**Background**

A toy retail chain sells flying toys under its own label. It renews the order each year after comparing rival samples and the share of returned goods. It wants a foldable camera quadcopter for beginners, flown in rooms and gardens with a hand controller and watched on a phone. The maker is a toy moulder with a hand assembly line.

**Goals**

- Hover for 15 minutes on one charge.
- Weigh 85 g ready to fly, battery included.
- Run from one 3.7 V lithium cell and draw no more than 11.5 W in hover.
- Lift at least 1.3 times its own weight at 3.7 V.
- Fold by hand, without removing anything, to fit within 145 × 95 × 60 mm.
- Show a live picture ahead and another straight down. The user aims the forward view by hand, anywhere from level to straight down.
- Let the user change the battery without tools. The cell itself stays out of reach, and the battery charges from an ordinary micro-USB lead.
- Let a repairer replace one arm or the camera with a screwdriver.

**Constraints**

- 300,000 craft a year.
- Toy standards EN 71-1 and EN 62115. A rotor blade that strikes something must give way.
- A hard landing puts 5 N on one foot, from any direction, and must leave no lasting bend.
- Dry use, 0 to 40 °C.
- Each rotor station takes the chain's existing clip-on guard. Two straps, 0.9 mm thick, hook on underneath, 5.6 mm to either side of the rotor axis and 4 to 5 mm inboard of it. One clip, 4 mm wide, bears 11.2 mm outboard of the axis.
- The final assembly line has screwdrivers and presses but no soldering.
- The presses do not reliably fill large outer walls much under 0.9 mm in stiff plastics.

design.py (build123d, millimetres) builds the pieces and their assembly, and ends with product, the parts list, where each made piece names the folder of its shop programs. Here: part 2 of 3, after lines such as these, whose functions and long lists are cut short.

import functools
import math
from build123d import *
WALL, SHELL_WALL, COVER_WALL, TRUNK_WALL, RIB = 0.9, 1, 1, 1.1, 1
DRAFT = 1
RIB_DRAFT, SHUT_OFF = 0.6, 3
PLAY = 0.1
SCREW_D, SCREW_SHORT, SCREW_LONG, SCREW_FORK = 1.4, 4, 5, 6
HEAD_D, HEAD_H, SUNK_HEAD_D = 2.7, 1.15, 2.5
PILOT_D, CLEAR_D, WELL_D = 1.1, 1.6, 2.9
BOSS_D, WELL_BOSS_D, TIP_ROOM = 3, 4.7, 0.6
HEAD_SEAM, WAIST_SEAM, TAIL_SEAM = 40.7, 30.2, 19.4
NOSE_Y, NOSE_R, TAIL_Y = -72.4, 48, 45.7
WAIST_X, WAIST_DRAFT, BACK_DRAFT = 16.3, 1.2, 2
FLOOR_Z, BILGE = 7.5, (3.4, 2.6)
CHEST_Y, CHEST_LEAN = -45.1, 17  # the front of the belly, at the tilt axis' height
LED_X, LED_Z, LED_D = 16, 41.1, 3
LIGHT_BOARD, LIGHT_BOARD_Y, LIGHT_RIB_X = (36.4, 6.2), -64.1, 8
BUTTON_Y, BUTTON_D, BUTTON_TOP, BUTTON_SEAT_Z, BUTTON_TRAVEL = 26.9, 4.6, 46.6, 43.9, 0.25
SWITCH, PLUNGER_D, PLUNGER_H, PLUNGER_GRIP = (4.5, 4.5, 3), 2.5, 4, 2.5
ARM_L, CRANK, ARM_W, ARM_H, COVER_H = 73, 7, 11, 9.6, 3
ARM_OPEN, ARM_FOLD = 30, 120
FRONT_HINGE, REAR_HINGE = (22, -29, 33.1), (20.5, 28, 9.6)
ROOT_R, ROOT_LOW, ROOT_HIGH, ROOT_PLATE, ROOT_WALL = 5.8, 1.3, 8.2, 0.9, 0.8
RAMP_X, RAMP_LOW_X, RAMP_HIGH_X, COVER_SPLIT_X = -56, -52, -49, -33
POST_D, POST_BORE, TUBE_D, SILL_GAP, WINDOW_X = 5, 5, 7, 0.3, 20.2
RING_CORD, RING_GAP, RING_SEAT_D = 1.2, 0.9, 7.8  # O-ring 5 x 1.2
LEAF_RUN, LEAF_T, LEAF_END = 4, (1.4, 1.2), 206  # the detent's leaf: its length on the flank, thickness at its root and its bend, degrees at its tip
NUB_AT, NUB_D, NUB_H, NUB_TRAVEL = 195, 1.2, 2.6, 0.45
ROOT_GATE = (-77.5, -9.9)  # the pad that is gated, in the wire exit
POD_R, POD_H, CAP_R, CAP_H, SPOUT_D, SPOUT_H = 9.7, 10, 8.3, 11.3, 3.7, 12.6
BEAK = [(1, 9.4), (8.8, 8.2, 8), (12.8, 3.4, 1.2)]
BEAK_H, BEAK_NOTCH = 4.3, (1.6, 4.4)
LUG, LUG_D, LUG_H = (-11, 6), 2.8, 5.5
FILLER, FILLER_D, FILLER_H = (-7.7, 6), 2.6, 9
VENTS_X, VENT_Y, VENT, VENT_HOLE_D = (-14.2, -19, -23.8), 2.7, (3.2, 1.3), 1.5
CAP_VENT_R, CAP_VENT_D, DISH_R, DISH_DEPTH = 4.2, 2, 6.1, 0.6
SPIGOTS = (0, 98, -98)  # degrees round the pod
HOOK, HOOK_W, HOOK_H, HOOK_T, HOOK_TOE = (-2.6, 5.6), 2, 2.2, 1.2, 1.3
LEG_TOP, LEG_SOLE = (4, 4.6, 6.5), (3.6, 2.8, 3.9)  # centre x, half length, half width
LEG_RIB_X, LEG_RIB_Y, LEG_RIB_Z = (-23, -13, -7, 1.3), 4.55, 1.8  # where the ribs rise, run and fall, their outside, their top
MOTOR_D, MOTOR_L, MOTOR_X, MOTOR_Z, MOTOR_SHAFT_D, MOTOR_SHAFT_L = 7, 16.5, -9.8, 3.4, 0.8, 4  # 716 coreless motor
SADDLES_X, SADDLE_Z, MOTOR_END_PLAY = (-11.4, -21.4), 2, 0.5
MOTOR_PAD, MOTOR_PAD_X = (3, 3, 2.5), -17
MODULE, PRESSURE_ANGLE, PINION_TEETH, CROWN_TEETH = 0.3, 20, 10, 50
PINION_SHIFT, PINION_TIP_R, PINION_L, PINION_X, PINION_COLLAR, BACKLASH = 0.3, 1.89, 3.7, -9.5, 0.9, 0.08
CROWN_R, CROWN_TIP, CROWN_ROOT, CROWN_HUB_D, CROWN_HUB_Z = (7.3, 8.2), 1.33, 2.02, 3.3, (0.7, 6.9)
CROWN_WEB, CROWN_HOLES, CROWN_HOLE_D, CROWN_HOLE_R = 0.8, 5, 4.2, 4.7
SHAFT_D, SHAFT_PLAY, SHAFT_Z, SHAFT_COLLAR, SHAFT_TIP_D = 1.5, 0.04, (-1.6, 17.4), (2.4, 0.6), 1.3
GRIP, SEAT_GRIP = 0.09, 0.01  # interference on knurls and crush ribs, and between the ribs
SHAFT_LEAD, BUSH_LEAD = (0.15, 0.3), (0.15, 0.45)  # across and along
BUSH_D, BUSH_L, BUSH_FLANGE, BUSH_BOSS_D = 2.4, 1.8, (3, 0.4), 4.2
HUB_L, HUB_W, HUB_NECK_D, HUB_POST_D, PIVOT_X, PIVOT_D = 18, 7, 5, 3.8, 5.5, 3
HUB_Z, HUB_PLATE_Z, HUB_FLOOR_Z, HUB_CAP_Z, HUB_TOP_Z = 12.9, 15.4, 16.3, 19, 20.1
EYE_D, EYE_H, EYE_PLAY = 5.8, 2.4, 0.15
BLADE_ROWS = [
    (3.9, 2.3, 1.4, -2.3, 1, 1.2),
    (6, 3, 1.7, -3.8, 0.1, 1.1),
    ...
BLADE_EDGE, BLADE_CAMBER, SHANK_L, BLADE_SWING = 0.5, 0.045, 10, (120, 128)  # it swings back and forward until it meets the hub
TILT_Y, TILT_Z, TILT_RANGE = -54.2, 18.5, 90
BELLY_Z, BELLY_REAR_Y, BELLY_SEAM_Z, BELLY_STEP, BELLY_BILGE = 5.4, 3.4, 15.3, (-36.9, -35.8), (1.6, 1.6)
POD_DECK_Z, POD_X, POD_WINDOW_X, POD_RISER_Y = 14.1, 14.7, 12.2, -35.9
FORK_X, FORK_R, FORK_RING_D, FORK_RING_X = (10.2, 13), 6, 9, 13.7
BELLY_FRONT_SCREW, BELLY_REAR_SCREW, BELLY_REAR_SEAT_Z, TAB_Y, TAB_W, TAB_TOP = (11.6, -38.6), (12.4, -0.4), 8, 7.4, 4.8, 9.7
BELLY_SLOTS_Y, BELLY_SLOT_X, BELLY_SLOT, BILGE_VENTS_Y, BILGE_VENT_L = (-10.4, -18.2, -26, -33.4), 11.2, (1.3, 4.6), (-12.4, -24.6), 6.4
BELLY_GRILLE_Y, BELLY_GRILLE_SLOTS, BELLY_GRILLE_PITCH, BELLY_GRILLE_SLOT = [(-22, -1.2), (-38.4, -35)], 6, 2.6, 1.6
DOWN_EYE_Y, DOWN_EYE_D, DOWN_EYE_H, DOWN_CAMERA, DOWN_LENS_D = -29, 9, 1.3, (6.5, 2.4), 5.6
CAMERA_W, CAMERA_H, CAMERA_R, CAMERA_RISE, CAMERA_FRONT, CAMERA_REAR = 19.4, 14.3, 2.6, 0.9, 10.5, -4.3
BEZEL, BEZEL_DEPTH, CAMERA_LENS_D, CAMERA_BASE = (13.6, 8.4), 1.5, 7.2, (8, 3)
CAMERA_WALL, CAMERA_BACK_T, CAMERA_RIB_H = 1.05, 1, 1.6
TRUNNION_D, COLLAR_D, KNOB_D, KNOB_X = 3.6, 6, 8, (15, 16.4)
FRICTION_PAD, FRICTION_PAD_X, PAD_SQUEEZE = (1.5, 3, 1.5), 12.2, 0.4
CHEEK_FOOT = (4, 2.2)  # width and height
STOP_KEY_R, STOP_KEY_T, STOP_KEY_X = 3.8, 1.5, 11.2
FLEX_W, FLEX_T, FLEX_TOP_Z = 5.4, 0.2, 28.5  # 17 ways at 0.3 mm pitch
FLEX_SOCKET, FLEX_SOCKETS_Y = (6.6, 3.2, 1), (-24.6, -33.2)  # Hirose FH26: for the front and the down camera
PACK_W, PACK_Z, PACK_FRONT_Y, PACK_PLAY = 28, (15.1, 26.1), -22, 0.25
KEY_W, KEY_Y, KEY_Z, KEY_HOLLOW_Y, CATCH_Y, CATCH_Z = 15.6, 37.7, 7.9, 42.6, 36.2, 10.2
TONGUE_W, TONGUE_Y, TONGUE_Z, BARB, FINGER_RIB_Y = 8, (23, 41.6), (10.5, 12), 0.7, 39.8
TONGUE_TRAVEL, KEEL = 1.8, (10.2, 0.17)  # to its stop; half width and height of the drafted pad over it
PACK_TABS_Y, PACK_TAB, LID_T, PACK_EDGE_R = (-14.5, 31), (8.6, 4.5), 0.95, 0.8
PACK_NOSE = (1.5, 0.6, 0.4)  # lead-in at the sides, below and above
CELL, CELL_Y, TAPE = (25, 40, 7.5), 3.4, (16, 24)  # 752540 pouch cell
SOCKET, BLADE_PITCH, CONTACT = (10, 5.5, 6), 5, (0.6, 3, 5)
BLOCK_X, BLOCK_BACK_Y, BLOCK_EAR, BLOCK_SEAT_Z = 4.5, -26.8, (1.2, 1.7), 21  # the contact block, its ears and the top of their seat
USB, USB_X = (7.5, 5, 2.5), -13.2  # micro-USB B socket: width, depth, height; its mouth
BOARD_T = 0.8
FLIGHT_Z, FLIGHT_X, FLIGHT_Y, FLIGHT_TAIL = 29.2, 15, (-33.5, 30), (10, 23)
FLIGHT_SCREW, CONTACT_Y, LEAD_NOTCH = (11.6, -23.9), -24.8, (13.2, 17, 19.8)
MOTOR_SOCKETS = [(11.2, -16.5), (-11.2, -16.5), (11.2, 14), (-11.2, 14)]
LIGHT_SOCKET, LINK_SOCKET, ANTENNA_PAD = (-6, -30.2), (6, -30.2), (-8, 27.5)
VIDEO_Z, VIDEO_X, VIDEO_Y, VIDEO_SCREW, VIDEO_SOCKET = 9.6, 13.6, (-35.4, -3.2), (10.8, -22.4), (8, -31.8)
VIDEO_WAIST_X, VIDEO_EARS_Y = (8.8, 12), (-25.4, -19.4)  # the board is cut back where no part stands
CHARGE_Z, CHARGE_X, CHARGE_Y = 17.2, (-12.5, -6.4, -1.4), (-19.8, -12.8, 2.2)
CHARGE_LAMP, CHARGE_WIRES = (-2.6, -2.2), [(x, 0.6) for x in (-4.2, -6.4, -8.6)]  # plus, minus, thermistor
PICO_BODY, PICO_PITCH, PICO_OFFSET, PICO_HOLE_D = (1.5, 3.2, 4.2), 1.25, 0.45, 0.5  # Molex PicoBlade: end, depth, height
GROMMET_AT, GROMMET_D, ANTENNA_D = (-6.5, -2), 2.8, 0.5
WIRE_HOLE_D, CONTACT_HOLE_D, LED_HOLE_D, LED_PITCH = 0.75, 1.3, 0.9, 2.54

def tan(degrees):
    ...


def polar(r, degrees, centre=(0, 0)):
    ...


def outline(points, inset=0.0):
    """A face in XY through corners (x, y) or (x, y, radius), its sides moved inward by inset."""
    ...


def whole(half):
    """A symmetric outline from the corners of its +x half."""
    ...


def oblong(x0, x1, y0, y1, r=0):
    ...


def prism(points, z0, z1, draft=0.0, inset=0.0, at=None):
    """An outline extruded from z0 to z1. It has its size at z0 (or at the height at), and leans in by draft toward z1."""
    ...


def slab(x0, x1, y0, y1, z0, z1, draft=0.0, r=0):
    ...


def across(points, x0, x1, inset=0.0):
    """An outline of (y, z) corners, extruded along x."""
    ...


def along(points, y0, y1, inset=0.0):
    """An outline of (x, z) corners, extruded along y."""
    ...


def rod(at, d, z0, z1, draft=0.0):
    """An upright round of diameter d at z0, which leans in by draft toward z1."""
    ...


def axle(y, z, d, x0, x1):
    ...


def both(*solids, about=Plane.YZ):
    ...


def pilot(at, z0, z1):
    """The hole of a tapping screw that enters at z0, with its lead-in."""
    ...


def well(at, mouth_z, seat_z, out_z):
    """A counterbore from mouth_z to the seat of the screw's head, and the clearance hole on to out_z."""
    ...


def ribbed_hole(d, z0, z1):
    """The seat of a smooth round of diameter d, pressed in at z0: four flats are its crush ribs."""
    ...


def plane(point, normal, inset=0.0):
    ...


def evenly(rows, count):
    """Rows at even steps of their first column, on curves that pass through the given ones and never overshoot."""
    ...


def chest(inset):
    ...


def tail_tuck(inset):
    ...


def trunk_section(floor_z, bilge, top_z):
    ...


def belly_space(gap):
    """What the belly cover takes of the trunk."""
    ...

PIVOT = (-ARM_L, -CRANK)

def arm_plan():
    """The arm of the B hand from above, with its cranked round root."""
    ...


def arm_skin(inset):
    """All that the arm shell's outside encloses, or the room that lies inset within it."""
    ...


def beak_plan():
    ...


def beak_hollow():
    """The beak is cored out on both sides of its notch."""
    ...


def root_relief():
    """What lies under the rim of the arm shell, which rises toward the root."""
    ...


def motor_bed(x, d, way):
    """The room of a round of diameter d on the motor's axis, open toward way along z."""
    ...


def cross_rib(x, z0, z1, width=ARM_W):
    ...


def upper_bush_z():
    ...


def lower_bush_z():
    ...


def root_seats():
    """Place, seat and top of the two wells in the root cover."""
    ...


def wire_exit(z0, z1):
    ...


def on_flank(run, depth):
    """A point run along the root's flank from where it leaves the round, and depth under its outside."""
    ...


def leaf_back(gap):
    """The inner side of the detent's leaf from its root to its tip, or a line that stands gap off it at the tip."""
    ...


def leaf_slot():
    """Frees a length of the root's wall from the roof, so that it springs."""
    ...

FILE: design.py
@functools.cache
def make_arm_shell_b():
    with BuildPart() as inside:
        for x in SADDLES_X:
            add(cross_rib(x, SADDLE_Z, CAP_H))
            add(motor_bed(x, MOTOR_D - GRIP, -1), mode=Mode.SUBTRACT)
        add(cross_rib(MOTOR_X - MOTOR_L - MOTOR_END_PLAY - RIB / 2, MOTOR_Z + 2.3, CAP_H, 3))
        add(cross_rib(MOTOR_X + RIB / 2 + PLAY / 2, MOTOR_Z + 2.3, CAP_H, 3))
        add(prism([on_flank(LEAF_RUN + 1.6, 0), on_flank(LEAF_RUN + 1.6, WALL), *leaf_back(0.1)[:-1], polar(ROOT_R + 2, 180, PIVOT), on_flank(0, -1)], ROOT_LOW, CAP_H, -RIB_DRAFT))  # thickens the leaf toward its root
        add(rod(PIVOT, TUBE_D, ROOT_LOW + ROOT_PLATE, CAP_H, -RIB_DRAFT))
        for at, _, top in root_seats():
            add(rod(at, BOSS_D, top, CAP_H, -RIB_DRAFT))
        (boss, _, top), (x, y) = root_seats()[0], PIVOT  # webs lead the stops' forces from the walls to the tube
        add([slab(boss[0] - RIB / 2, boss[0] + RIB / 2, -ARM_W / 2, 0, top + PLAY, CAP_H, -RIB_DRAFT),
             Pos(x, y) * Rot(Z=math.degrees(math.atan2(boss[1] - y, boss[0] - x))) * slab(POST_D / 2, math.dist(boss, PIVOT), -RIB / 2, RIB / 2, top + PLAY, CAP_H, -RIB_DRAFT)])
        # Two more carry the arm's bending from both side walls into the tube; the motor's leads pass under the outer one
        add([slab(x + POST_D / 2, boss[0] - RIB, -ARM_W / 2, WALL - ARM_W / 2, ROOT_LOW + ROOT_PLATE + PLAY, CAP_H, -RIB_DRAFT),
             slab(x - WALL / 2, x + WALL / 2, y + POST_D / 2, ARM_W / 2, top + PLAY, CAP_H, -RIB_DRAFT)])
        add(rod((0, 0), BUSH_BOSS_D, upper_bush_z(), CAP_H + 1, -RIB_DRAFT))
        add(arm_skin(WALL / 2), mode=Mode.INTERSECT)
    with BuildPart() as shell:
        add(arm_skin(0))
        add(prism(beak_plan(), 0, BEAK_H, DRAFT))
        add(both(rod(LUG, LUG_D, 0, LUG_H, DRAFT), rod(FILLER, FILLER_D, 0, FILLER_H, DRAFT), about=Plane.XZ))
        add(rod((0, 0), SPOUT_D, CAP_H - DISH_DEPTH - 0.1, SPOUT_H, DRAFT))
        add(rod(polar(ROOT_R, NUB_AT, PIVOT), NUB_D, ROOT_LOW, ROOT_LOW + NUB_H))  # the detent's nub
        add([arm_skin(WALL), beak_hollow(), root_relief()], mode=Mode.SUBTRACT)
        add(inside.part)
        add([wire_exit(0, ARM_H), leaf_slot()], mode=Mode.SUBTRACT)
        tip = BEAK[-1][0]  # the notch of the rotor guard
        add(slab(tip - BEAK_NOTCH[0], tip + 1, -BEAK_NOTCH[1] / 2, BEAK_NOTCH[1] / 2, WALL, BEAK_H + 1, -DRAFT), mode=Mode.SUBTRACT)
        with BuildSketch(Plane.XY.offset(ARM_H + 0.1)):
            with Locations(*[(x, side * VENT_Y) for x in VENTS_X for side in (1, -1)]):
                SlotOverall(*VENT)
        extrude(amount=-WALL - 0.2, mode=Mode.SUBTRACT)
        with Locations((0, 0, CAP_H - DISH_DEPTH)), PolarLocations(CAP_VENT_R, 3):
            Hole(CAP_VENT_D / 2, WALL + 0.1)
        add(rod(PIVOT, POST_BORE, ROOT_HIGH + 0.1, ROOT_LOW, -0.5), mode=Mode.SUBTRACT)
        seat = upper_bush_z()
        add([*ribbed_hole(BUSH_D, seat, seat + BUSH_L + 0.1), rod((0, 0), SHAFT_D + 0.5, seat, SPOUT_H)], mode=Mode.SUBTRACT)
        for at, seat, top in root_seats():
            add(pilot(at, top, seat + SCREW_SHORT + TIP_ROOM), mode=Mode.SUBTRACT)
        add(both(*pilot(LUG, 0, SCREW_SHORT - COVER_WALL + TIP_ROOM), about=Plane.XZ), mode=Mode.SUBTRACT)
    return shell.part


def make_arm_shell_a():
    with BuildPart() as shell:
        add(mirror(make_arm_shell_b(), Plane.XZ, mode=Mode.PRIVATE))
    return shell.part


def cover_channel(x0, x1, inset):
    """The covers' section under the arm, between x0 and x1."""
    half = ARM_W / 2
    return across(whole([(half - COVER_H * tan(DRAFT), -COVER_H, 0.7), (half + 2 * inset * tan(DRAFT), 2 * inset)]), x0, x1, inset)


def root_profile(inset):
    return along([(-95, 9), (-95, ROOT_LOW), (RAMP_X, ROOT_LOW), (RAMP_LOW_X, -COVER_H), (0, -COVER_H), (0, 9)], -30, 30, inset)


@functools.cache
def make_root_cover_b():
    end = COVER_SPLIT_X - PLAY
    with BuildPart() as cover:
        add(cover_channel(RAMP_X, end, 0))
        add(prism(arm_plan(), -1, ROOT_LOW + ROOT_PLATE, inset=WALL + 0.15).split(Plane.YZ.offset(RAMP_LOW_X), Keep.BOTTOM))
        add(root_profile(0), mode=Mode.INTERSECT)
        add(root_profile(ROOT_WALL) & cover_channel(-60, 0, ROOT_WALL).fuse(slab(-60, 0, WALL - ARM_W / 2, ARM_W / 2 - WALL, 0, 5)), mode=Mode.SUBTRACT)
        for (at, seat, top), floor in zip(root_seats(), (ROOT_LOW, -COVER_H)):
            add(rod(at, WELL_BOSS_D, top, floor + WALL / 2, -DRAFT))
            add(well(at, floor - 0.1, seat, top), mode=Mode.SUBTRACT)
        add(prism([on_flank(LEAF_RUN + 2, 0), on_flank(LEAF_RUN + 2, WALL + 0.1), *leaf_back(NUB_TRAVEL + 0.15), polar(ROOT_R + 2, LEAF_END + 2, PIVOT), on_flank(0, -3)], 0, ROOT_HIGH), mode=Mode.SUBTRACT)  # room for the leaf
        x, y = ROOT_GATE
        add(slab(x, x + 1.6, y - 0.45, y + 0.45, ROOT_LOW, ROOT_LOW + ROOT_PLATE))
        add([rod(PIVOT, POST_BORE + 0.3, ROOT_LOW, ROOT_HIGH)], mode=Mode.SUBTRACT)
    return cover.part


def make_root_cover_a():
    with BuildPart() as cover:
        add(mirror(make_root_cover_b(), Plane.XZ, mode=Mode.PRIVATE))
    return cover.part


def hook_window():
    x, y = HOOK
    return slab(x - HOOK_T - HOOK_TOE - 0.1, x - HOOK_T, y - HOOK_W / 2 - 0.1, y + HOOK_W / 2 + 0.1, -COVER_H - HOOK_H + HOOK_T, -COVER_H + COVER_WALL + 0.1, -3)


@functools.cache
def make_gear_cover():
    floor = -COVER_H + COVER_WALL
    with BuildPart() as cover:
        add([rod((0, 0), 2 * POD_R, 0, -COVER_H, DRAFT), prism(beak_plan(), 0, -COVER_H, DRAFT)])
        fillet(cover.edges().group_by(Axis.Z)[0], 0.7)
        add(cover_channel(COVER_SPLIT_X, 0, 0))
        spigot = POD_R - WALL - PLAY / 2  # centres the cover in the pod
        add([rod((0, 0), 2 * (POD_R - COVER_WALL), 0, floor, DRAFT), cover_channel(COVER_SPLIT_X - 1, 0, COVER_WALL), prism(beak_plan(), 0, floor, DRAFT, COVER_WALL)], mode=Mode.SUBTRACT)
        ring = rod((0, 0), 2 * spigot, floor - 0.1, 1.2) - rod((0, 0), 2 * (spigot - RIB), floor - 0.1, 1.2)
        add([ring & Rot(Z=a) * slab(0, 12, -1.6, 1.6, -3, 3) for a in SPIGOTS])
        add(both(rod(LUG, WELL_BOSS_D, 0, -COVER_H), about=Plane.XZ))
        add(both(slab(COVER_SPLIT_X - 1.5, COVER_SPLIT_X + 1.5, 2.8, 4.2, ROOT_WALL - COVER_H + 0.05, floor + 0.9), about=Plane.XZ))  # lie on the root cover
        seat = lower_bush_z()
        add(rod((0, 0), BUSH_BOSS_D, seat, floor - 0.1, -DRAFT))
        add(ribbed_hole(BUSH_D, seat, floor), mode=Mode.SUBTRACT)
        add(both(*well(LUG, -COVER_H - 0.1, -COVER_WALL, 0.1), about=Plane.XZ), mode=Mode.SUBTRACT)
        with Locations(*[(x, side * VENT_Y, floor) for x in VENTS_X for side in (1, -1)]):
            Cylinder(VENT_HOLE_D / 2, 2 * COVER_WALL + 0.2, mode=Mode.SUBTRACT)
        (x, y), sole = HOOK, -COVER_H - HOOK_H  # hooks for the rotor guard
        hook = along([(x, -COVER_H + 0.1), (x - 0.1, sole, 0.7), (x - HOOK_T - HOOK_TOE, sole), (x - HOOK_T - HOOK_TOE, sole + HOOK_T), (x - HOOK_T, sole + HOOK_T), (x - HOOK_T, -COVER_H + 0.1)], y - HOOK_W / 2, y + HOOK_W / 2)
        add(both(hook, about=Plane.XZ))
        add(both(hook_window(), about=Plane.XZ), mode=Mode.SUBTRACT)
    return cover.part


def leg(inset):
    """The front leg, or the hollow that lies inset within it."""
    with BuildPart() as shape:
        for (x, a, b), z in ((LEG_TOP, -COVER_H + 0.1 + 1.1 * inset), (LEG_SOLE, -FRONT_HINGE[2] + 1.3 * inset)):
            with BuildSketch(Plane((x, 0, z))):
                Ellipse(a - inset, b - inset)
        loft()
        if inset:
            add(rod((0, 0), BUSH_BOSS_D + 0.2, 0, -FRONT_HINGE[2], -RIB_DRAFT), mode=Mode.SUBTRACT)
        else:
            fillet(shape.edges().sort_by(Axis.Z)[0], 0.6)
    return shape.part


def make_leg_cover():
    with BuildPart() as cover:
        add([make_gear_cover(), leg(0)])
        add(leg(WALL), mode=Mode.SUBTRACT)
        # Two ribs stand up into the arm and carry the leg's moment past the screws
        (start, rise, fall, end), y, floor = LEG_RIB_X, LEG_RIB_Y, COVER_WALL - COVER_H
        plan = [(start, y - RIB), (fall, y - RIB), (end, y - RIB - 0.7), (end, y - 0.7), (fall, y), (fall - 1.2, y), (fall - 1.2, y + 0.2), (start, y + 0.2)]
        rib = prism(plan, floor - 0.1, LEG_RIB_Z, RIB_DRAFT, at=0) - slab(start - 1, end, y, y + 1, 0, LEG_RIB_Z + 1, -RIB_DRAFT)
        add(both(rib & along([(start, floor - 0.1), (rise, LEG_RIB_Z), (fall, LEG_RIB_Z), (end, floor + 1.2), (end, floor - 0.1)], -ARM_W, ARM_W), about=Plane.XZ))
        add(both(*well(LUG, -COVER_H - 0.1, -COVER_WALL, 0.1), about=Plane.XZ), mode=Mode.SUBTRACT)
    return cover.part


def pinion_half_angle(r):
    """Half the angle that a pinion tooth takes at radius r."""
    pitch_r, involute = MODULE * PINION_TEETH / 2, lambda a: math.tan(a) - a
    base_r = pitch_r * math.cos(math.radians(PRESSURE_ANGLE))
    thick = MODULE * (math.pi / 2 + 2 * PINION_SHIFT * tan(PRESSURE_ANGLE))
    return thick / (2 * pitch_r) + involute(math.radians(PRESSURE_ANGLE)) - involute(math.acos(min(base_r / r, 1)))


def make_pinion():
    """On its axis z, a tooth toward +y. It is pressed on until it is flush with the shaft's end."""
    root_r = MODULE * (PINION_TEETH / 2 - 1.25 + PINION_SHIFT)
    radii = [root_r + (PINION_TIP_R - root_r) * k / 5 for k in range(6)]
    with BuildPart() as pinion:
        with BuildSketch():
            with BuildLine():
                for k in range(PINION_TEETH):
                    a, pitch = 90 + 360 * k / PINION_TEETH, 360 / PINION_TEETH
                    rise, fall = ([polar(r, a + side * math.degrees(pinion_half_angle(r))) for r in radii] for side in (-1, 1))
                    Spline(*rise)
                    ThreePointArc(rise[-1], polar(PINION_TIP_R, a), fall[-1])
                    Spline(*fall)
                    ThreePointArc(fall[0], polar(root_r, a + pitch / 2), polar(root_r, a + pitch - math.degrees(pinion_half_angle(root_r))))
            make_face()
        extrude(amount=PINION_L)
        add(rod((0, 0), 2 * PINION_TIP_R + 0.1, 0, PINION_COLLAR))
        add(ribbed_hole(MOTOR_SHAFT_D, 0, PINION_L), mode=Mode.SUBTRACT)
    return pinion.part


def make_crown_gear():
    """Teeth down, a gap toward -x. The flanks open outward, so that they roll on the pinion's involute at each radius."""
    sections, web_z = [], MOTOR_Z + CROWN_ROOT
    for r in CROWN_R:
        rolling = r * PINION_TEETH / CROWN_TEETH
        flank = math.tan(math.acos(MODULE * PINION_TEETH / 2 * math.cos(math.radians(PRESSURE_ANGLE)) / rolling))
        half = math.pi * r / CROWN_TEETH - rolling * pinion_half_angle(rolling) - BACKLASH / 2
        tip, root = (half + (h - rolling) * flank for h in (CROWN_TIP, CROWN_ROOT + 0.05))
        sections.append(Wire.make_polygon([(r, -tip, MOTOR_Z + CROWN_TIP), (r, tip, MOTOR_Z + CROWN_TIP), (r, root, web_z + 0.05), (r, -root, web_z + 0.05)]))
    with BuildPart() as gear:
        add(rod((0, 0), 2 * CROWN_R[1] + 0.2, web_z, web_z + CROWN_WEB))
        add([rod((0, 0), CROWN_HUB_D, web_z, z, RIB_DRAFT) for z in CROWN_HUB_Z])
        with PolarLocations(0, CROWN_TEETH, 180 + 180 / CROWN_TEETH):
            add(Solid.make_loft(sections, ruled=True))
        with Locations((0, 0, web_z + CROWN_WEB)), PolarLocations(CROWN_HOLE_R, CROWN_HOLES):
            Hole(CROWN_HOLE_D / 2, CROWN_WEB)
        add([rod((0, 0), SHAFT_D - SHAFT_PLAY - GRIP, *CROWN_HUB_Z), rod((0, 0), SHAFT_D + 0.3, CROWN_HUB_Z[1], CROWN_HUB_Z[1] - 0.3, 45)], mode=Mode.SUBTRACT)
    return gear.part


def shaft_profile():
    """Radius and height above the shaft's foot: the journal, the collar that the gear is pressed against, and the thinner tip."""
    (foot, top), (side, run), (collar, thick), gear = SHAFT_Z, SHAFT_LEAD, SHAFT_COLLAR, CROWN_HUB_Z[1]
    r, tip = (SHAFT_D - SHAFT_PLAY) / 2, SHAFT_TIP_D / 2
    rows = [(0, foot), (r - side, foot), (r, foot + run), (r, gear), (collar / 2, gear), (collar / 2, gear + thick), (r, gear + thick),
            (r, HUB_Z - run), (tip, HUB_Z), (tip, top - run), (tip - side, top), (0, top)]
    return [(radius, z - foot) for radius, z in rows]


def make_rotor_shaft():
    """Knurled where gear and hub sit. The tip's crests, 1.38 across, pass through the upper bush; the collar takes the lift."""
    with BuildPart() as shaft:
        with BuildSketch(Plane.XZ):
            Polygon(*shaft_profile(), align=None)
        revolve(axis=Axis.Z)
    return shaft.part


def make_bush():
    """The flange seats on z = 0, and the body points to -z."""
    (flange, thick), r, bore = BUSH_FLANGE, BUSH_D / 2, SHAFT_D / 2
    with BuildPart() as bush:
        with BuildSketch(Plane.XZ):
            Polygon((bore, -BUSH_L), (r - BUSH_LEAD[0], -BUSH_L), (r, BUSH_LEAD[1] - BUSH_L), (r, 0), (flange / 2, 0), (flange / 2, thick), (bore, thick), align=None)
        revolve(axis=Axis.Z)
    return bush.part


def make_hub():
    with BuildPart() as hub:
        with BuildSketch(Plane.XY.offset(HUB_PLATE_Z)):
            SlotOverall(HUB_L, HUB_W)
        extrude(amount=HUB_FLOOR_Z - HUB_PLATE_Z)
        add([rod((0, 0), HUB_NECK_D, HUB_PLATE_Z, HUB_Z, DRAFT), rod((0, 0), HUB_POST_D, HUB_FLOOR_Z, HUB_CAP_Z, DRAFT)])
        add(both(rod((PIVOT_X, 0), PIVOT_D, HUB_FLOOR_Z, HUB_CAP_Z, 0.5)))
        add(both(*pilot((PIVOT_X, 0), HUB_CAP_Z, HUB_PLATE_Z)), mode=Mode.SUBTRACT)
        add([rod((0, 0), SHAFT_TIP_D - GRIP, HUB_Z, SHAFT_Z[1]), rod((0, 0), SHAFT_TIP_D + 0.6, HUB_Z, HUB_Z + 0.4, 45)], mode=Mode.SUBTRACT)  # the bore's floor stops on the shaft's end
    return hub.part


def make_hub_cap():
    with BuildPart() as cap:
        with BuildSketch(Plane.XY.offset(HUB_CAP_Z)):
            SlotOverall(HUB_L, HUB_W)
        extrude(amount=HUB_TOP_Z - HUB_CAP_Z)
        fillet(cap.edges().group_by(Axis.Z)[-1], 0.3)
        with Locations((PIVOT_X, 0, HUB_TOP_Z), (-PIVOT_X, 0, HUB_TOP_Z)):
            CounterSinkHole(CLEAR_D / 2, SUNK_HEAD_D / 2, counter_sink_angle=90)
    return cap.part

def blade_rows():
    return evenly(BLADE_ROWS[:-1], 13) + [BLADE_ROWS[-1]]


def blade_line(row, share, lift):
    """A point share of the way from the leading to the trailing edge; lift is 1 on the upper face, -1 on the lower, 0 on the camber line."""
    x, lead_y, lead_z, trail_y, trail_z, thick = row
    bow = 4 * share * (1 - share)
    camber = BLADE_CAMBER * (lead_y - trail_y) * bow * min(max(x - BLADE_ROWS[0][0], 0) / 6, 1)
    return Vector(x, lead_y + (trail_y - lead_y) * share, lead_z + (trail_z - lead_z) * share + camber + lift * (BLADE_EDGE + (thick - BLADE_EDGE) * (1 - (1 - 2 * share) ** 4)) / 2)


@functools.cache
def make_blade_b():
    """Turns counterclockwise, seen from above. The pivot is at the origin, and the eye stands on z = 0."""
    sections = []
    for row in blade_rows():
        upper, lower = ([blade_line(row, k / 6, lift) for k in range(7)] for lift in (1, -1))
        sections.append(Wire([Edge.make_spline(upper), Edge.make_line(upper[-1], lower[-1]), Edge.make_spline(lower[::-1]), Edge.make_line(lower[0], upper[0])]))
    with BuildPart() as blade:
        add(Solid.make_loft(sections))
        add(rod((0, 0), EYE_D, 0, EYE_H))
        with BuildSketch(Plane.YZ.offset(1.8)):  # the shank runs out into the blade
            with Locations((0, EYE_H / 2)):
                Ellipse(2.1, EYE_H / 2 - 0.15)
        with BuildSketch(Plane.YZ.offset(SHANK_L)):
            with Locations((0.6, 1.35)):
                Ellipse(1.3, 0.75)
        loft()
        with Locations((0, 0, EYE_H)):
            Hole(PIVOT_D / 2 + PLAY)
    return blade.part


def make_blade_a():
    with BuildPart() as blade:
        add(mirror(make_blade_b(), Plane.XZ, mode=Mode.PRIVATE))
    return blade.part


@functools.cache
def belly_skin(inset):
    """All that the belly cover's outside encloses, or the room that lies inset within it."""
    with BuildPart() as skin:
        add(along(trunk_section(BELLY_Z, BELLY_BILGE, TILT_Z + 1 + 2 * inset), -55, 10, inset))
        split(bisect_by=chest(inset), keep=Keep.BOTTOM)
        split(bisect_by=plane((0, BELLY_REAR_Y, BELLY_SEAM_Z), (0, 1, -tan(1.5)), inset), keep=Keep.BOTTOM)
        split(bisect_by=plane((0, BELLY_REAR_Y, BELLY_Z + BELLY_BILGE[1]), (0, 1, -1), inset), keep=Keep.BOTTOM)
    return skin.part


def fork_eye():
    return axle(TILT_Y, TILT_Z, TRUNNION_D + PLAY, CAMERA_W / 2, FORK_RING_X + 0.5)


def pad_top():
    return TILT_Z + TRUNNION_D / 2 - PAD_SQUEEZE + FRICTION_PAD[2]


def pad_pockets():
    """A rubber pad in each upper cheek presses on the camera's trunnion."""
    x, y = FRICTION_PAD[0] / 2 + PLAY / 2, FRICTION_PAD[1] / 2 + PLAY / 2
    return both(slab(FRICTION_PAD_X - x, FRICTION_PAD_X + x, TILT_Y - y, TILT_Y + y, TILT_Z, pad_top()))


def pack_gap():
    """Where the pack passes over the rear wall."""
    return slab(-PACK_W / 2 - 0.4, PACK_W / 2 + 0.4, 0, BELLY_REAR_Y + 1, POD_DECK_Z + WALL - PLAY, TILT_Z)


def fork_half(way, root_y):
    """One cheek of the camera's fork, above (1) or below (-1) the tilt axis."""
    with BuildPart() as cheek:
        add([axle(TILT_Y, TILT_Z, 2 * FORK_R, 5, 20), slab(5, 20, TILT_Y, root_y, TILT_Z - FORK_R, TILT_Z + FORK_R)])
        add(slab(*FORK_X, -70, root_y, TILT_Z, TILT_Z + way * 10, DRAFT), mode=Mode.INTERSECT)
        add(axle(TILT_Y, TILT_Z, FORK_RING_D, FORK_X[1] - 0.5, FORK_RING_X) & slab(0, FORK_RING_X, -70, 0, TILT_Z, TILT_Z + way * 10, DRAFT))
        add(fork_eye(), mode=Mode.SUBTRACT)
    return cheek.part


def stop_pockets():
    """The quadrant that the trunnion's key sweeps: level against its front wall, straight down against the upper cheek."""
    reach = STOP_KEY_R + 0.4
    return both(slab(CAMERA_W / 2, STOP_KEY_X + 0.3, TILT_Y - STOP_KEY_T, TILT_Y + reach, TILT_Z - reach, TILT_Z + 0.1, -RIB_DRAFT))


def bilge_vents():
    return both(*[slab(14, 17, y - BILGE_VENT_L / 2, y + BILGE_VENT_L / 2, BELLY_Z + 1.5, BELLY_Z - 1, -DRAFT) for y in BILGE_VENTS_Y])


def make_belly_cover():
    floor = BELLY_Z + WALL
    with BuildPart() as inside:
        add(both(rod(BELLY_FRONT_SCREW, WELL_BOSS_D, TILT_Z, 4, -RIB_DRAFT), rod(BELLY_REAR_SCREW, WELL_BOSS_D, BELLY_REAR_SEAT_Z + WALL, 4, -RIB_DRAFT), rod(VIDEO_SCREW, BOSS_D, VIDEO_Z, 4, -RIB_DRAFT)))
        x = VIDEO_WAIST_X[0]
        add(both(*[slab(x - RIB, x, y, y + 1.2, VIDEO_Z, 4, -RIB_DRAFT) for y in (VIDEO_Y[0] + 1, VIDEO_Y[1] - 4)]))
        add(both(*[slab(14 - WALL, 17, y - BILGE_VENT_L / 2 - WALL, y + BILGE_VENT_L / 2 + WALL, BELLY_Z + 1.5 + WALL, 4) for y in BILGE_VENTS_Y]))
        x = DOWN_CAMERA[0] / 2 + PLAY / 2  # two ribs clock the down camera
        add(both(slab(x, x + RIB, DOWN_EYE_Y - x, DOWN_EYE_Y + x, floor + CAMERA_RIB_H, 4)))
        add(belly_skin(WALL / 2), mode=Mode.INTERSECT)
    with BuildPart() as cover:
        add(belly_skin(0))
        add(belly_space(0), mode=Mode.INTERSECT)
        add(both(fork_half(-1, CHEST_Y + 3)))
        add(rod((0, DOWN_EYE_Y), DOWN_EYE_D, BELLY_Z + 0.1, BELLY_Z - DOWN_EYE_H, 30))
        add([belly_skin(WALL), pack_gap()], mode=Mode.SUBTRACT)
        add(inside.part)
        add(stop_pockets(), mode=Mode.SUBTRACT)
        r = TAB_W / 2  # the tab that is screwed to the lower shell
        add(prism(whole([(r, BELLY_REAR_Y - 0.6), (r, TAB_Y + r, r)]), TAB_TOP, FLOOR_Z))
        add(bilge_vents(), mode=Mode.SUBTRACT)
        with BuildSketch(Plane.XY.offset(BELLY_Z)):
            with Locations(*[(side * BELLY_SLOT_X, y) for y in BELLY_SLOTS_Y if abs(y - VIDEO_SCREW[1]) > 3.5 for side in (1, -1)]):
                Rectangle(*BELLY_SLOT)
            for y0, y1 in BELLY_GRILLE_Y:
                with Locations((0, (y0 + y1) / 2)), GridLocations(BELLY_GRILLE_PITCH, 1, BELLY_GRILLE_SLOTS, 1):
                    SlotOverall(y1 - y0, BELLY_GRILLE_SLOT, rotation=90)
        extrude(amount=WALL, mode=Mode.SUBTRACT)
        add(rod((0, DOWN_EYE_Y), DOWN_LENS_D + 2 * PLAY, BELLY_Z - DOWN_EYE_H, floor), mode=Mode.SUBTRACT)
        add(both(*well(BELLY_FRONT_SCREW, BELLY_Z - 0.1, TILT_Z - WALL, TILT_Z), *well(BELLY_REAR_SCREW, BELLY_Z - 0.1, BELLY_REAR_SEAT_Z, BELLY_REAR_SEAT_Z + WALL)), mode=Mode.SUBTRACT)
        add([*well((0, TAB_Y), FLOOR_Z, TAB_TOP - WALL, TAB_TOP), *both(*pilot(VIDEO_SCREW, VIDEO_Z, VIDEO_Z + BOARD_T - SCREW_SHORT - 0.5))], mode=Mode.SUBTRACT)
    return cover.part


def pod_step(z0):
    """All under the pod's stepped deck, down to z0."""
    return across([(-70, z0), (-70, TILT_Z), (POD_RISER_Y - 0.15, TILT_Z), (POD_RISER_Y + 0.1, POD_DECK_Z), (20, POD_DECK_Z), (20, z0)], -30, 30)


def make_belly_pod():
    """Lid of the belly cover: it carries the upper cheeks of the fork, and the pack slides on its deck."""
    front, rear, high, low = CHEST_Y + 0.1, BELLY_REAR_Y - WALL - 0.5, TILT_Z + WALL, POD_DECK_Z + WALL
    with BuildPart() as pod:
        deck = [(front, TILT_Z), (POD_RISER_Y - 0.15, TILT_Z), (POD_RISER_Y + 0.1, POD_DECK_Z), (rear, POD_DECK_Z), (rear, low), (POD_RISER_Y + 1.1, low), (POD_RISER_Y + 1, high), (front, high)]
        add(across(deck, -POD_X, POD_X))
        add(prism(whole([(POD_X + 1, front - 1), (POD_X + 1, front + 1), (FORK_X[1], front + 1), (FORK_X[1], front - 0.5)]), TILT_Z, high), mode=Mode.SUBTRACT)
        add(both(fork_half(1, CHEST_Y + 2.5)))
        (x, y), (wide, foot) = BELLY_FRONT_SCREW, CHEEK_FOOT  # each cheek runs back under its screw
        add(both(slab(x - wide / 2, x + wide / 2, CHEST_Y + 2, y + wide / 2, TILT_Z + foot, TILT_Z + 0.1)))
        add(slab(-FORK_X[0] - 0.5, FORK_X[0] + 0.5, front, front + 1.1, TILT_Z, TILT_Z + FORK_R - 0.5, RIB_DRAFT))
        add(slab(-9, 9, CHEST_Y + 4, -20, TILT_Z, 12, -DRAFT, 1).fuse(slab(-9, 9, CHEST_Y + 4, -20, TILT_Z, 20, 0, 1)), mode=Mode.SUBTRACT)
        add(slab(-POD_WINDOW_X, POD_WINDOW_X, POD_RISER_Y + 1.4, rear - 4.2, 12, 16, 0, 1.5), mode=Mode.SUBTRACT)
        add(pad_pockets(), mode=Mode.SUBTRACT)
        top = BELLY_REAR_SEAT_Z + WALL
        add(both(rod(BELLY_REAR_SCREW, BOSS_D, top, POD_DECK_Z + 0.1, -RIB_DRAFT)))
        add(both(*pilot(BELLY_REAR_SCREW, top, low), rod(BELLY_FRONT_SCREW, CLEAR_D + 0.1, TILT_Z, TILT_Z + foot)), mode=Mode.SUBTRACT)
    return pod.part


def camera_plan():
    return oblong(-CAMERA_W / 2, CAMERA_W / 2, CAMERA_RISE - CAMERA_H / 2, CAMERA_RISE + CAMERA_H / 2, CAMERA_R)


def camera_wall_z():
    return CAMERA_FRONT - BEZEL_DEPTH - CAMERA_WALL


def make_camera_housing():
    """The tilt axis is x; it looks along +z, and +y is its top."""
    with BuildPart() as housing:
        add([prism(camera_plan(), 0, z, DRAFT) for z in (CAMERA_FRONT, CAMERA_REAR)])
        fillet(housing.edges().group_by(Axis.Z)[-1], 0.8)
        add(prism(camera_plan(), CAMERA_REAR, camera_wall_z(), RIB_DRAFT, CAMERA_WALL), mode=Mode.SUBTRACT)
        add(slab(-BEZEL[0] / 2, BEZEL[0] / 2, CAMERA_RISE - BEZEL[1] / 2, CAMERA_RISE + BEZEL[1] / 2, CAMERA_FRONT, CAMERA_FRONT - BEZEL_DEPTH, 12, 1.4), mode=Mode.SUBTRACT)
        add(rod((0, CAMERA_RISE), CAMERA_LENS_D + 2 * PLAY, 0, CAMERA_FRONT), mode=Mode.SUBTRACT)
        x = CAMERA_BASE[0] / 2 + PLAY / 2  # two ribs clock the camera
        add(both(slab(x, x + RIB, CAMERA_RISE - x, CAMERA_RISE + x, camera_wall_z() + 0.1, camera_wall_z() - CAMERA_RIB_H)))
        add(slab(-FLEX_W / 2 - 0.2, FLEX_W / 2 + 0.2, CAMERA_H / 2 - 1, CAMERA_H, CAMERA_REAR, CAMERA_REAR + 0.8), mode=Mode.SUBTRACT)
        with BuildSketch():
            neck, collar, knob, collar_x = TRUNNION_D / 2, COLLAR_D / 2, KNOB_D / 2, FORK_RING_X + 0.15
            add(outline([(CAMERA_W / 2 - 0.3, 0), (KNOB_X[1], 0), (KNOB_X[1] - 0.1, knob, 0.4), (KNOB_X[0] + 0.05, knob), (KNOB_X[0], collar), (collar_x + 0.03, collar), (collar_x, neck), (CAMERA_W / 2 - 0.3, neck)]))
        trunnion = revolve(axis=Axis.X)
        mirror(trunnion, Plane.YZ)
        add(both(slab(CAMERA_W / 2 - 0.3, STOP_KEY_X, -STOP_KEY_R, 0, 0, STOP_KEY_T)))
    return housing.part


def make_camera_back():
    with BuildPart() as back:
        add(prism(camera_plan(), CAMERA_REAR, CAMERA_REAR - CAMERA_BACK_T, DRAFT, -CAMERA_REAR * tan(DRAFT)))
        x, y, high = CAMERA_W / 2 - CAMERA_WALL - PLAY, CAMERA_H / 2 - CAMERA_WALL - PLAY, CAMERA_REAR + 1.2  # locating lips
        add(both(slab(x - RIB, x, CAMERA_RISE - 2, CAMERA_RISE + 2, CAMERA_REAR, high)))
        add(both(*[slab(3.6, 6, CAMERA_RISE + side * y, CAMERA_RISE + side * (y - RIB), CAMERA_REAR, high) for side in (1, -1)]))
    return back.part


def pack_tail(inset):
    return plane((0, TAIL_Y, TAIL_SEAM), (0, 1, tan(BACK_DRAFT) / 4 - tan(1)), inset + 0.25)


def pack_skin(inset):
    """All that the pack's outside encloses, or the room that lies inset within it."""
    half, (low, high), (side, below, _) = PACK_W / 2, PACK_Z, PACK_NOSE
    with BuildPart() as skin:
        add(along(whole([(half - (high - low) * tan(RIB_DRAFT), low, 0.9), (half, high + 3 * inset)]), PACK_FRONT_Y - 1, TAIL_Y + 1, inset))
        split(bisect_by=plane((0, PACK_FRONT_Y, high), (0, -1, -tan(RIB_DRAFT)), inset * COVER_WALL / WALL), keep=Keep.BOTTOM)
        split(bisect_by=plane((0, PACK_FRONT_Y, low + below), (0, -1, -1), inset), keep=Keep.BOTTOM)
        split(bisect_by=pack_tail(inset), keep=Keep.BOTTOM)
        split(bisect_by=tail_tuck(inset), keep=Keep.BOTTOM)
        if not inset:
            fillet(skin.edges().filter_by(lambda e: e.center().Z > high - 0.01 and abs(e.center().X) > 10), PACK_EDGE_R)
        for way in (1, -1):
            split(bisect_by=plane((way * (half - side), PACK_FRONT_Y, high), (way, -1, -tan(DRAFT)), inset), keep=Keep.BOTTOM)
    return skin.part


def pack_lid_room(gap):
    """What the lid takes of the pack: its top, and four tabs down the sides."""
    z = PACK_Z[1] - LID_T
    x, half, low = PACK_W / 2 - WALL - 0.3 - gap, PACK_TAB[0] / 2 + gap, z - PACK_TAB[1] - gap
    tabs = [slab(x, 20, y - half - 1, y + half + 1, z + 0.1, low, DRAFT) & slab(0, 30, y - half, y + half, z + 0.1, low, SHUT_OFF) for y in PACK_TABS_Y]
    return slab(-20, 20, -40, TAIL_Y - 1.2 + gap, z, 40).fuse(*both(*tabs))


def latch_gap(reach):
    """The room between the latch and the closed floor, from the middle out to reach: a side core draws out of it."""
    root, (stop, top) = TONGUE_Y[0] + TONGUE_Z[1] - TONGUE_Z[0], (TONGUE_Y[1] - RIB, PACK_Z[0] - KEEL[1])
    corners = [(root, TONGUE_Z[1], 0.5), (stop, TONGUE_Z[1]), (stop, top - TONGUE_TRAVEL), (KEY_HOLLOW_Y + 0.1, top - TONGUE_TRAVEL), (KEY_HOLLOW_Y + 0.1, top), (root, top)]
    return Plane.YZ * prism(corners, 0, reach, -RIB_DRAFT)


def contact_notch():
    return slab(-4, 4, PACK_FRONT_Y - 1, PACK_FRONT_Y + 1.5, PACK_Z[0] + WALL + 0.6, PACK_Z[1], -SHUT_OFF)


def usb_notch():
    """The way to the charging socket, under a tab of the lid."""
    y, half = PACK_TABS_Y[0], USB[0] / 2 + PLAY
    return slab(-20, CHARGE_X[0] - 0.3, y - half, y + half, CHARGE_Z + BOARD_T - PLAY, PACK_Z[1] - LID_T - PACK_TAB[1], -SHUT_OFF)


def make_battery_case():
    low, key, floor = PACK_Z[0], KEY_W / 2, PACK_Z[0] + WALL
    (y0, y1), (z0, z1), barb_y = TONGUE_Y, TONGUE_Z, CATCH_Y - 0.15
    with BuildPart() as block:  # the key under the tail, open below
        add(slab(-key, key, KEY_Y, TAIL_Y + 1, low + 0.2, KEY_Z, RIB_DRAFT))
        split(bisect_by=tail_tuck(0), keep=Keep.BOTTOM)
        add(slab(-key + RIB, key - RIB, KEY_Y - 1, KEY_HOLLOW_Y, low, KEY_Z - 1, -RIB_DRAFT), mode=Mode.SUBTRACT)
        # The latch: a tongue with a barb, a finger rib, and a stop that meets the floor before the tongue yields
        tongue = [(y0, low + 0.1), (y0 + 0.1, z0, 0.8), (barb_y - 2.6, z0), (barb_y - 0.5, CATCH_Z - BARB), (barb_y - 0.02, CATCH_Z - BARB), (barb_y, z0), (FINGER_RIB_Y, z0),
                  (FINGER_RIB_Y + 0.1, KEY_Z - 0.6, 0.5), (y1 - 0.1, KEY_Z - 0.6, 0.5), (y1, low + 0.1)]
        add(across(tongue, -TONGUE_W / 2, TONGUE_W / 2) & slab(-TONGUE_W / 2, TONGUE_W / 2, y0 - 1, y1 + 1, low + 1, 5, RIB_DRAFT))
        add(slab(-KEEL[0], KEEL[0], y0 + z1 - z0, KEY_HOLLOW_Y + 0.1, low + 0.1, low - KEEL[1] - 0.1))
        add(both(latch_gap(KEEL[0] + 1)), mode=Mode.SUBTRACT)
    with BuildPart() as case:
        add([pack_skin(0), block.part])
        add([pack_skin(WALL), pack_lid_room(PLAY / 2)], mode=Mode.SUBTRACT)
        # The socket's pocket and the way of the contact blades
        x, y = SOCKET[0] / 2 + PLAY, PACK_FRONT_Y + WALL + SOCKET[1] + 0.25
        add([*both(slab(x, x + RIB, PACK_FRONT_Y + 0.5, y + RIB, floor + 2.5, floor - 0.1)), slab(-x, x, y, y + RIB, floor + 2.5, floor - 0.1)])
        # The charge board lies on two ribs, and a third keeps the cell off it
        (left, step, right), (front, _, rear) = CHARGE_X, CHARGE_Y
        add([slab(left + 0.5, step - 1, front + 1, front + 1 + RIB, CHARGE_Z, floor - 0.1), slab(left + 0.5, right, rear - 5 - RIB, rear - 5, CHARGE_Z, floor - 0.1),
             slab(left + 0.5, right, rear + PLAY, CELL_Y - PLAY, floor + 2, floor - 0.1)])
        add([contact_notch(), usb_notch()], mode=Mode.SUBTRACT)
    return case.part


def make_battery_lid():
    z = PACK_Z[1] - LID_T
    with BuildPart() as lid:
        add(pack_skin(0))
        split(bisect_by=plane((0, PACK_FRONT_Y + PACK_NOSE[2], PACK_Z[1]), (0, -1, 1)), keep=Keep.BOTTOM)
        add(pack_lid_room(0), mode=Mode.INTERSECT)
        y = PACK_FRONT_Y + WALL + SOCKET[1] / 2  # holds the socket down
        add(slab(-2.5, 2.5, y - RIB / 2, y + RIB / 2, PACK_Z[0] + WALL + SOCKET[2] + PLAY, z + 0.1, -DRAFT))
        with Locations((*CHARGE_LAMP, PACK_Z[1])):  # the charge lamp shows here
            Hole(0.6, LID_T)
    return lid.part


def flight_outline():
    (front, rear), (x, y), (notch_x, notch_y0, notch_y1) = FLIGHT_Y, FLIGHT_TAIL, LEAD_NOTCH
    notch = [(FLIGHT_X, notch_y0, 0.5), (notch_x, notch_y0, 1), (notch_x, notch_y1, 1), (FLIGHT_X, notch_y1, 0.5)]  # for the rear motor's leads
    return whole([(FLIGHT_X, front, 1.5), *notch, (FLIGHT_X, y, 1), (x, y, 1), (x, rear, 1.5)])


def charge_outline():
    (left, step, right), (front, knee, rear) = CHARGE_X, CHARGE_Y
    return [(left, front, 0.6), (step, front, 0.6), (step, knee, 0.6), (right, knee, 0.6), (right, rear, 0.6), (left, rear, 0.6)]


def video_outline():
    (front, rear), (left, right), (y0, y1) = VIDEO_Y, VIDEO_WAIST_X, VIDEO_EARS_Y
    return [(-left, front, 1), (right, front, 1), (right, y0, 0.7), (VIDEO_X, y0, 0.7), (VIDEO_X, y1, 1), (left, y1, 1), (left, rear, 1), (-VIDEO_X, rear, 1.5), (-VIDEO_X, y0, 1), (-left, y0, 1)]


def light_outline():
    return oblong(-LIGHT_BOARD[0] / 2, LIGHT_BOARD[0] / 2, -LIGHT_BOARD[1] / 2, LIGHT_BOARD[1] / 2, 1)


def pair(at):
    return [at, (-at[0], at[1])]


def make_flight_board():
    with BuildPart() as board:
        add(prism(flight_outline(), 0, BOARD_T))
        with Locations(*pair(FLIGHT_SCREW)):
            Hole(CLEAR_D / 2)
        with Locations(*pair((BLADE_PITCH / 2, CONTACT_Y))):
            Hole(CONTACT_HOLE_D / 2)
        with Locations(*MOTOR_SOCKETS), GridLocations(1, PICO_PITCH, 1, 2):
            Hole(PICO_HOLE_D / 2)
        with Locations(ANTENNA_PAD):
            Hole(WIRE_HOLE_D / 2)
    return board.part


def make_video_board():
    with BuildPart() as board:
        add(prism(video_outline(), 0, BOARD_T))
        with Locations(*pair(VIDEO_SCREW)):
            Hole(CLEAR_D / 2)
    return board.part


def make_charge_board():
    with BuildPart() as board:
        add(prism(charge_outline(), 0, BOARD_T))
        with Locations(*CHARGE_WIRES):
            Hole(WIRE_HOLE_D / 2)
    return board.part


def make_light_board():
    with BuildPart() as board:
        add(prism(light_outline(), 0, BOARD_T))
        with Locations(*pair((LED_X, 0))), GridLocations(1, LED_PITCH, 1, 2):
            Hole(LED_HOLE_D / 2)
        with GridLocations(LED_PITCH, 1, 2, 1):
            Hole(LED_HOLE_D / 2)
    return board.part


def cross_recess(z):
    return [slab(-0.75, 0.75, -0.2, 0.2, z, z - 0.55), slab(-0.2, 0.2, -0.75, 0.75, z, z - 0.55)]


def make_screw(length):
    """Pan-head tapping screw."""
    r, head = SCREW_D / 2, HEAD_D / 2
    with BuildPart() as screw:
        with BuildSketch(Plane.XZ):
            add(outline([(0, -length), (0.15, -length), (r, 1.1 - length), (r, 0), (head, 0), (head, HEAD_H, 0.5), (0, HEAD_H)]))
        revolve(axis=Axis.Z)
        add(cross_recess(HEAD_H), mode=Mode.SUBTRACT)
    return screw.part


def make_hub_screw():
    """Countersunk tapping screw, its top at z = 0."""
    r, head = SCREW_D / 2, SUNK_HEAD_D / 2
    with BuildPart() as screw:
        with BuildSketch(Plane.XZ):
            Polygon((0, -SCREW_SHORT), (0.4, -SCREW_SHORT), (r, 0.4 - SCREW_SHORT), (r, r - head), (head, 0), (0, 0), align=None)
        revolve(axis=Axis.Z)
        add(cross_recess(0), mode=Mode.SUBTRACT)
    return screw.part


def make_hinge_ring():
    with BuildPart() as ring:
        Torus((POST_D + RING_CORD) / 2, RING_CORD / 2)
    return ring.part


def make_friction_pad():
    """The glued face at z = 0."""
    with BuildPart() as pad:
        Box(*FRICTION_PAD, align=(Align.CENTER, Align.CENTER, Align.MAX))
    return pad.part


def make_motor_pad():
    """The glued face at z = 0."""
    with BuildPart() as pad:
        Box(*MOTOR_PAD, align=(Align.CENTER, Align.CENTER, Align.MIN))
    return pad.part


def make_antenna_grommet():
    """It sits in the end of a grille slot, the flange inside."""
    with BuildPart() as grommet:
        add([rod((0, 0), BELLY_GRILLE_SLOT, 0, -WALL), rod((0, 0), GROMMET_D, 0, 1)])
        with Locations((0, 0, 1)):
            Hole(ANTENNA_D / 2 - 0.05)
    return grommet.part


def make_motor():
    """The front face at z = 0, the can below it."""
    with BuildPart() as can:
        add(rod((0, 0), MOTOR_D, 0, -MOTOR_L))
        fillet(can.edges().filter_by(GeomType.CIRCLE), 0.3)
        with Locations((0, 0, 0)):
            Hole(MOTOR_SHAFT_D / 2 + 0.02, MOTOR_L - 2)
    return can.part


def make_motor_shaft():
    with BuildPart() as shaft:
        add(rod((0, 0), MOTOR_SHAFT_D, MOTOR_SHAFT_L, 2.1 - MOTOR_L))
    return shaft.part


def make_led():
    with BuildPart() as led:
        with BuildSketch(Plane.XZ):
            add(outline([(0, 0), (1.9, 0), (1.9, 1), (LED_D / 2, 1), (LED_D / 2, 5.2, LED_D / 2 - 0.1), (0, 5.2)]))
        revolve(axis=Axis.Z)
        add([rod((0, side * LED_PITCH / 2), 0.5, 0, -BOARD_T - 0.6) for side in (1, -1)])
    return led.part


def make_switch():
    (w, d, h) = SWITCH
    with BuildPart() as switch:
        add(slab(-w / 2, w / 2, -d / 2, d / 2, 0, h))
        add([rod((0, 0), PLUNGER_D + PLAY, h, h - 1), rod((0, 0), PLUNGER_D + 1, h - 0.5, h - 1.5 - BUTTON_TRAVEL)], mode=Mode.SUBTRACT)
    return switch.part


def make_switch_plunger():
    h = SWITCH[2]
    with BuildPart() as plunger:
        add([rod((0, 0), PLUNGER_D, h - 1, h + PLUNGER_H), rod((0, 0), PLUNGER_D + 0.9, h - 1.5, h - 0.5)])
    return plunger.part


def make_flex_socket():
    """Flip-lock socket for a flat tail, its mouth toward -y."""
    w, d, h = FLEX_SOCKET
    with BuildPart() as socket:
        add(slab(-w / 2, w / 2, -d / 2, d / 2, 0, h))
        add(slab(-(FLEX_W + PLAY) / 2, (FLEX_W + PLAY) / 2, -d / 2, d / 2 - 1, h / 2 - FLEX_T, h / 2 + FLEX_T), mode=Mode.SUBTRACT)
    return socket.part


def make_usb_socket():
    """Micro-USB B socket, its mouth at x = 0 and toward -x."""
    w, d, h = USB
    shell = whole([(w / 2 - 0.8, 0), (w / 2, 1), (w / 2, h, 0.5)])
    with BuildPart() as socket:
        add(across(shell, 0, d))
        add(across(shell, 0, d - 1.4, 0.3), mode=Mode.SUBTRACT)
        add(slab(0.9, d - 1, -2.5, 2.5, h - 1.2, h - 0.6))
    return socket.part


def socket_size(ways, body, pitch):
    return (ways - 1) * pitch / 2 + body[0], body[1] / 2, body[2]


def make_socket(ways, body, pitch):
    """A keyed top-entry socket, its row along x."""
    x, y, high = socket_size(ways, body, pitch)
    with BuildPart() as socket:
        add(slab(-x, x, -y, y, 0, high))
        add([slab(0.5 - x, x - 0.5, 0.5 - y, y - 0.5, 1.2, high), slab(-0.6, 0.6, 0, y, 2, high)], mode=Mode.SUBTRACT)
        if pitch == PICO_PITCH:
            add([rod((side * pitch / 2, -PICO_OFFSET), 0.35, 0, -BOARD_T - 1.5) for side in (1, -1)])
    return socket.part


def make_plug(ways, body, pitch):
    x, y, high = socket_size(ways, body, pitch)
    with BuildPart() as plug:
        add([slab(0.5 - x, x - 0.5, 0.48 - y, y - 0.48, 1.2, high), slab(-0.5, 0.5, 0, y - 0.1, 2.1, high), slab(-x, x, 0.3 - y, y - 0.3, high + 0.2, high + 1.6)])
        add(slab(0.5 - x, x - 0.5, 0.5 - y, y - 0.5, high, high + 0.2))
    return plug.part


def contact_blades(grow):
    (t, h, long), z = CONTACT, PACK_Z[0] + WALL + SOCKET[2] / 2
    return both(slab((BLADE_PITCH - t) / 2 - grow, (BLADE_PITCH + t) / 2 + grow, CONTACT_Y, PACK_FRONT_Y + long + 5 * grow, z - h / 2 - 3 * grow, z + h / 2 + 3 * grow))


def make_contact_block():
    """Two-blade battery connector with mounting ears, under the flight board."""
    foot, ear_x = PACK_Z[0] + 1.5, BLOCK_X + BLOCK_EAR[0]
    with BuildPart() as block:
        add([slab(-BLOCK_X, BLOCK_X, BLOCK_BACK_Y, PACK_FRONT_Y - 0.4, foot, FLIGHT_Z), slab(-ear_x, ear_x, BLOCK_BACK_Y, BLOCK_BACK_Y + BLOCK_EAR[1], foot, BLOCK_SEAT_Z + 1)])
        chamfer(block.edges().group_by(Axis.Z)[0], 0.4)
        add([*contact_blades(0), *both(rod((BLADE_PITCH / 2, CONTACT_Y), CONTACT_HOLE_D - 0.2, FLIGHT_Z, FLIGHT_Z + BOARD_T + 0.8))])
    return block.part


def make_pack_socket():
    y, z = PACK_FRONT_Y + WALL + 0.15, PACK_Z[0] + WALL
    with BuildPart() as socket:
        add(slab(-SOCKET[0] / 2, SOCKET[0] / 2, y, y + SOCKET[1], z, z + SOCKET[2]))
        add(contact_blades(0.02), mode=Mode.SUBTRACT)
    return socket.part


def make_cell():
    (w, long, high), z = CELL, PACK_Z[0] + WALL
    with BuildPart() as cell:
        add(along(oblong(-w / 2, w / 2, z, z + high, 2), CELL_Y, CELL_Y + long))
    return cell.part


def make_cell_tape():
    y = CELL_Y + CELL[1] / 2
    with BuildPart() as tape:
        add(slab(-TAPE[0] / 2, TAPE[0] / 2, y - TAPE[1] / 2, y + TAPE[1] / 2, PACK_Z[0] + WALL + CELL[2], PACK_Z[1] - LID_T))
    return tape.part


def camera_module(base, lens_d, lens_h):
    """The shoulder of its base at z = 0, the lens above."""
    with BuildPart() as module:
        add([slab(-base[0] / 2, base[0] / 2, -base[0] / 2, base[0] / 2, -base[1], 0), rod((0, 0), lens_d, 0, lens_h)])
        add(rod((0, 0), lens_d - 1.6, lens_h, lens_h - 0.6, 68), mode=Mode.SUBTRACT)
    return module.part


def make_front_camera():
    return camera_module(CAMERA_BASE, CAMERA_LENS_D, CAMERA_WALL)


def make_down_camera():
    return camera_module(DOWN_CAMERA, DOWN_LENS_D, WALL + DOWN_EYE_H - 0.1)


def make_camera_flex():
    """The flat tail of the front camera, in the housing's coordinates; it arches out of the top and into the body."""
    start, y, z, top = camera_wall_z() - CAMERA_BASE[1], CAMERA_RISE + CAMERA_BASE[0] / 2 - 0.5, CAMERA_REAR + 0.4, FLEX_TOP_Z - TILT_Z - FLEX_T
    with BuildPart() as flex:
        with BuildSketch(Plane.YZ):
            with BuildLine():
                FilletPolyline((y, start), (y, z), (top, z), (top, z - 3.8), (top - 2.4, z - 3.8), radius=1.6)
                offset(amount=FLEX_T / 2, side=Side.BOTH, kind=Kind.INTERSECTION)
            make_face()
        extrude(amount=FLEX_W / 2, both=True)
        split(bisect_by=Plane.XY.offset(start), keep=Keep.BOTTOM)
    return flex.part


# The four arms: name, hinge, direction, hand (1: B, counterclockwise; -1: A, clockwise), the rotor's angle
ARMS = [
    ("front left", FRONT_HINGE, -ARM_OPEN, -1, -28),
    ("front right", (-FRONT_HINGE[0], *FRONT_HINGE[1:]), ARM_OPEN - 180, 1, 38),
    ("rear left", REAR_HINGE, ARM_OPEN, 1, -2),
    ("rear right", (-REAR_HINGE[0], *REAR_HINGE[1:]), 180 - ARM_OPEN, -1, 10),
]
PODS = [Pos(*hinge) * Rot(Z=way) * Pos(ARM_L, hand * CRANK) for _, hinge, way, hand, _ in ARMS]
ROTORS = [pod * Rot(Z=angle - way) for pod, (_, _, way, _, angle) in zip(PODS, ARMS)]
BLADES = [rotor * Rot(Z=turn) * Pos(PIVOT_X, 0, HUB_FLOOR_Z + EYE_PLAY) for rotor in ROTORS for turn in (0, 180)]
A_ARMS, B_ARMS = (0, 3), (1, 2)
ON_MOTOR = Location(Plane((MOTOR_X, 0, MOTOR_Z), x_dir=(0, 1, 0), z_dir=(1, 0, 0)))
CAMERA = Pos(0, TILT_Y, TILT_Z) * Rot(X=90)
LIGHTS = Pos(0, LIGHT_BOARD_Y, LED_Z) * Rot(X=90)
UP = Rot(X=180)
FLIGHT_TOP, VIDEO_TOP = FLIGHT_Z + BOARD_T, VIDEO_Z + BOARD_T
MOTOR_PLUGS = [Pos(*at, FLIGHT_TOP) * Rot(Z=math.copysign(90, -at[1])) * Pos(Y=PICO_OFFSET) for at in MOTOR_SOCKETS]
LINK_PLUGS = [Pos(*LINK_SOCKET, FLIGHT_TOP), Pos(*VIDEO_SOCKET, VIDEO_TOP)]


def spot(place, *point):
    return [round(v, 3) for v in (place * Pos(*point)).position]

def heading(place, *way):
    return [round(b - a, 3) for a, b in zip(spot(place, 0, 0, 0), spot(place, *way))]


def copies(name, *numbers):
    return [f"{name}-{n}" for n in numbers]
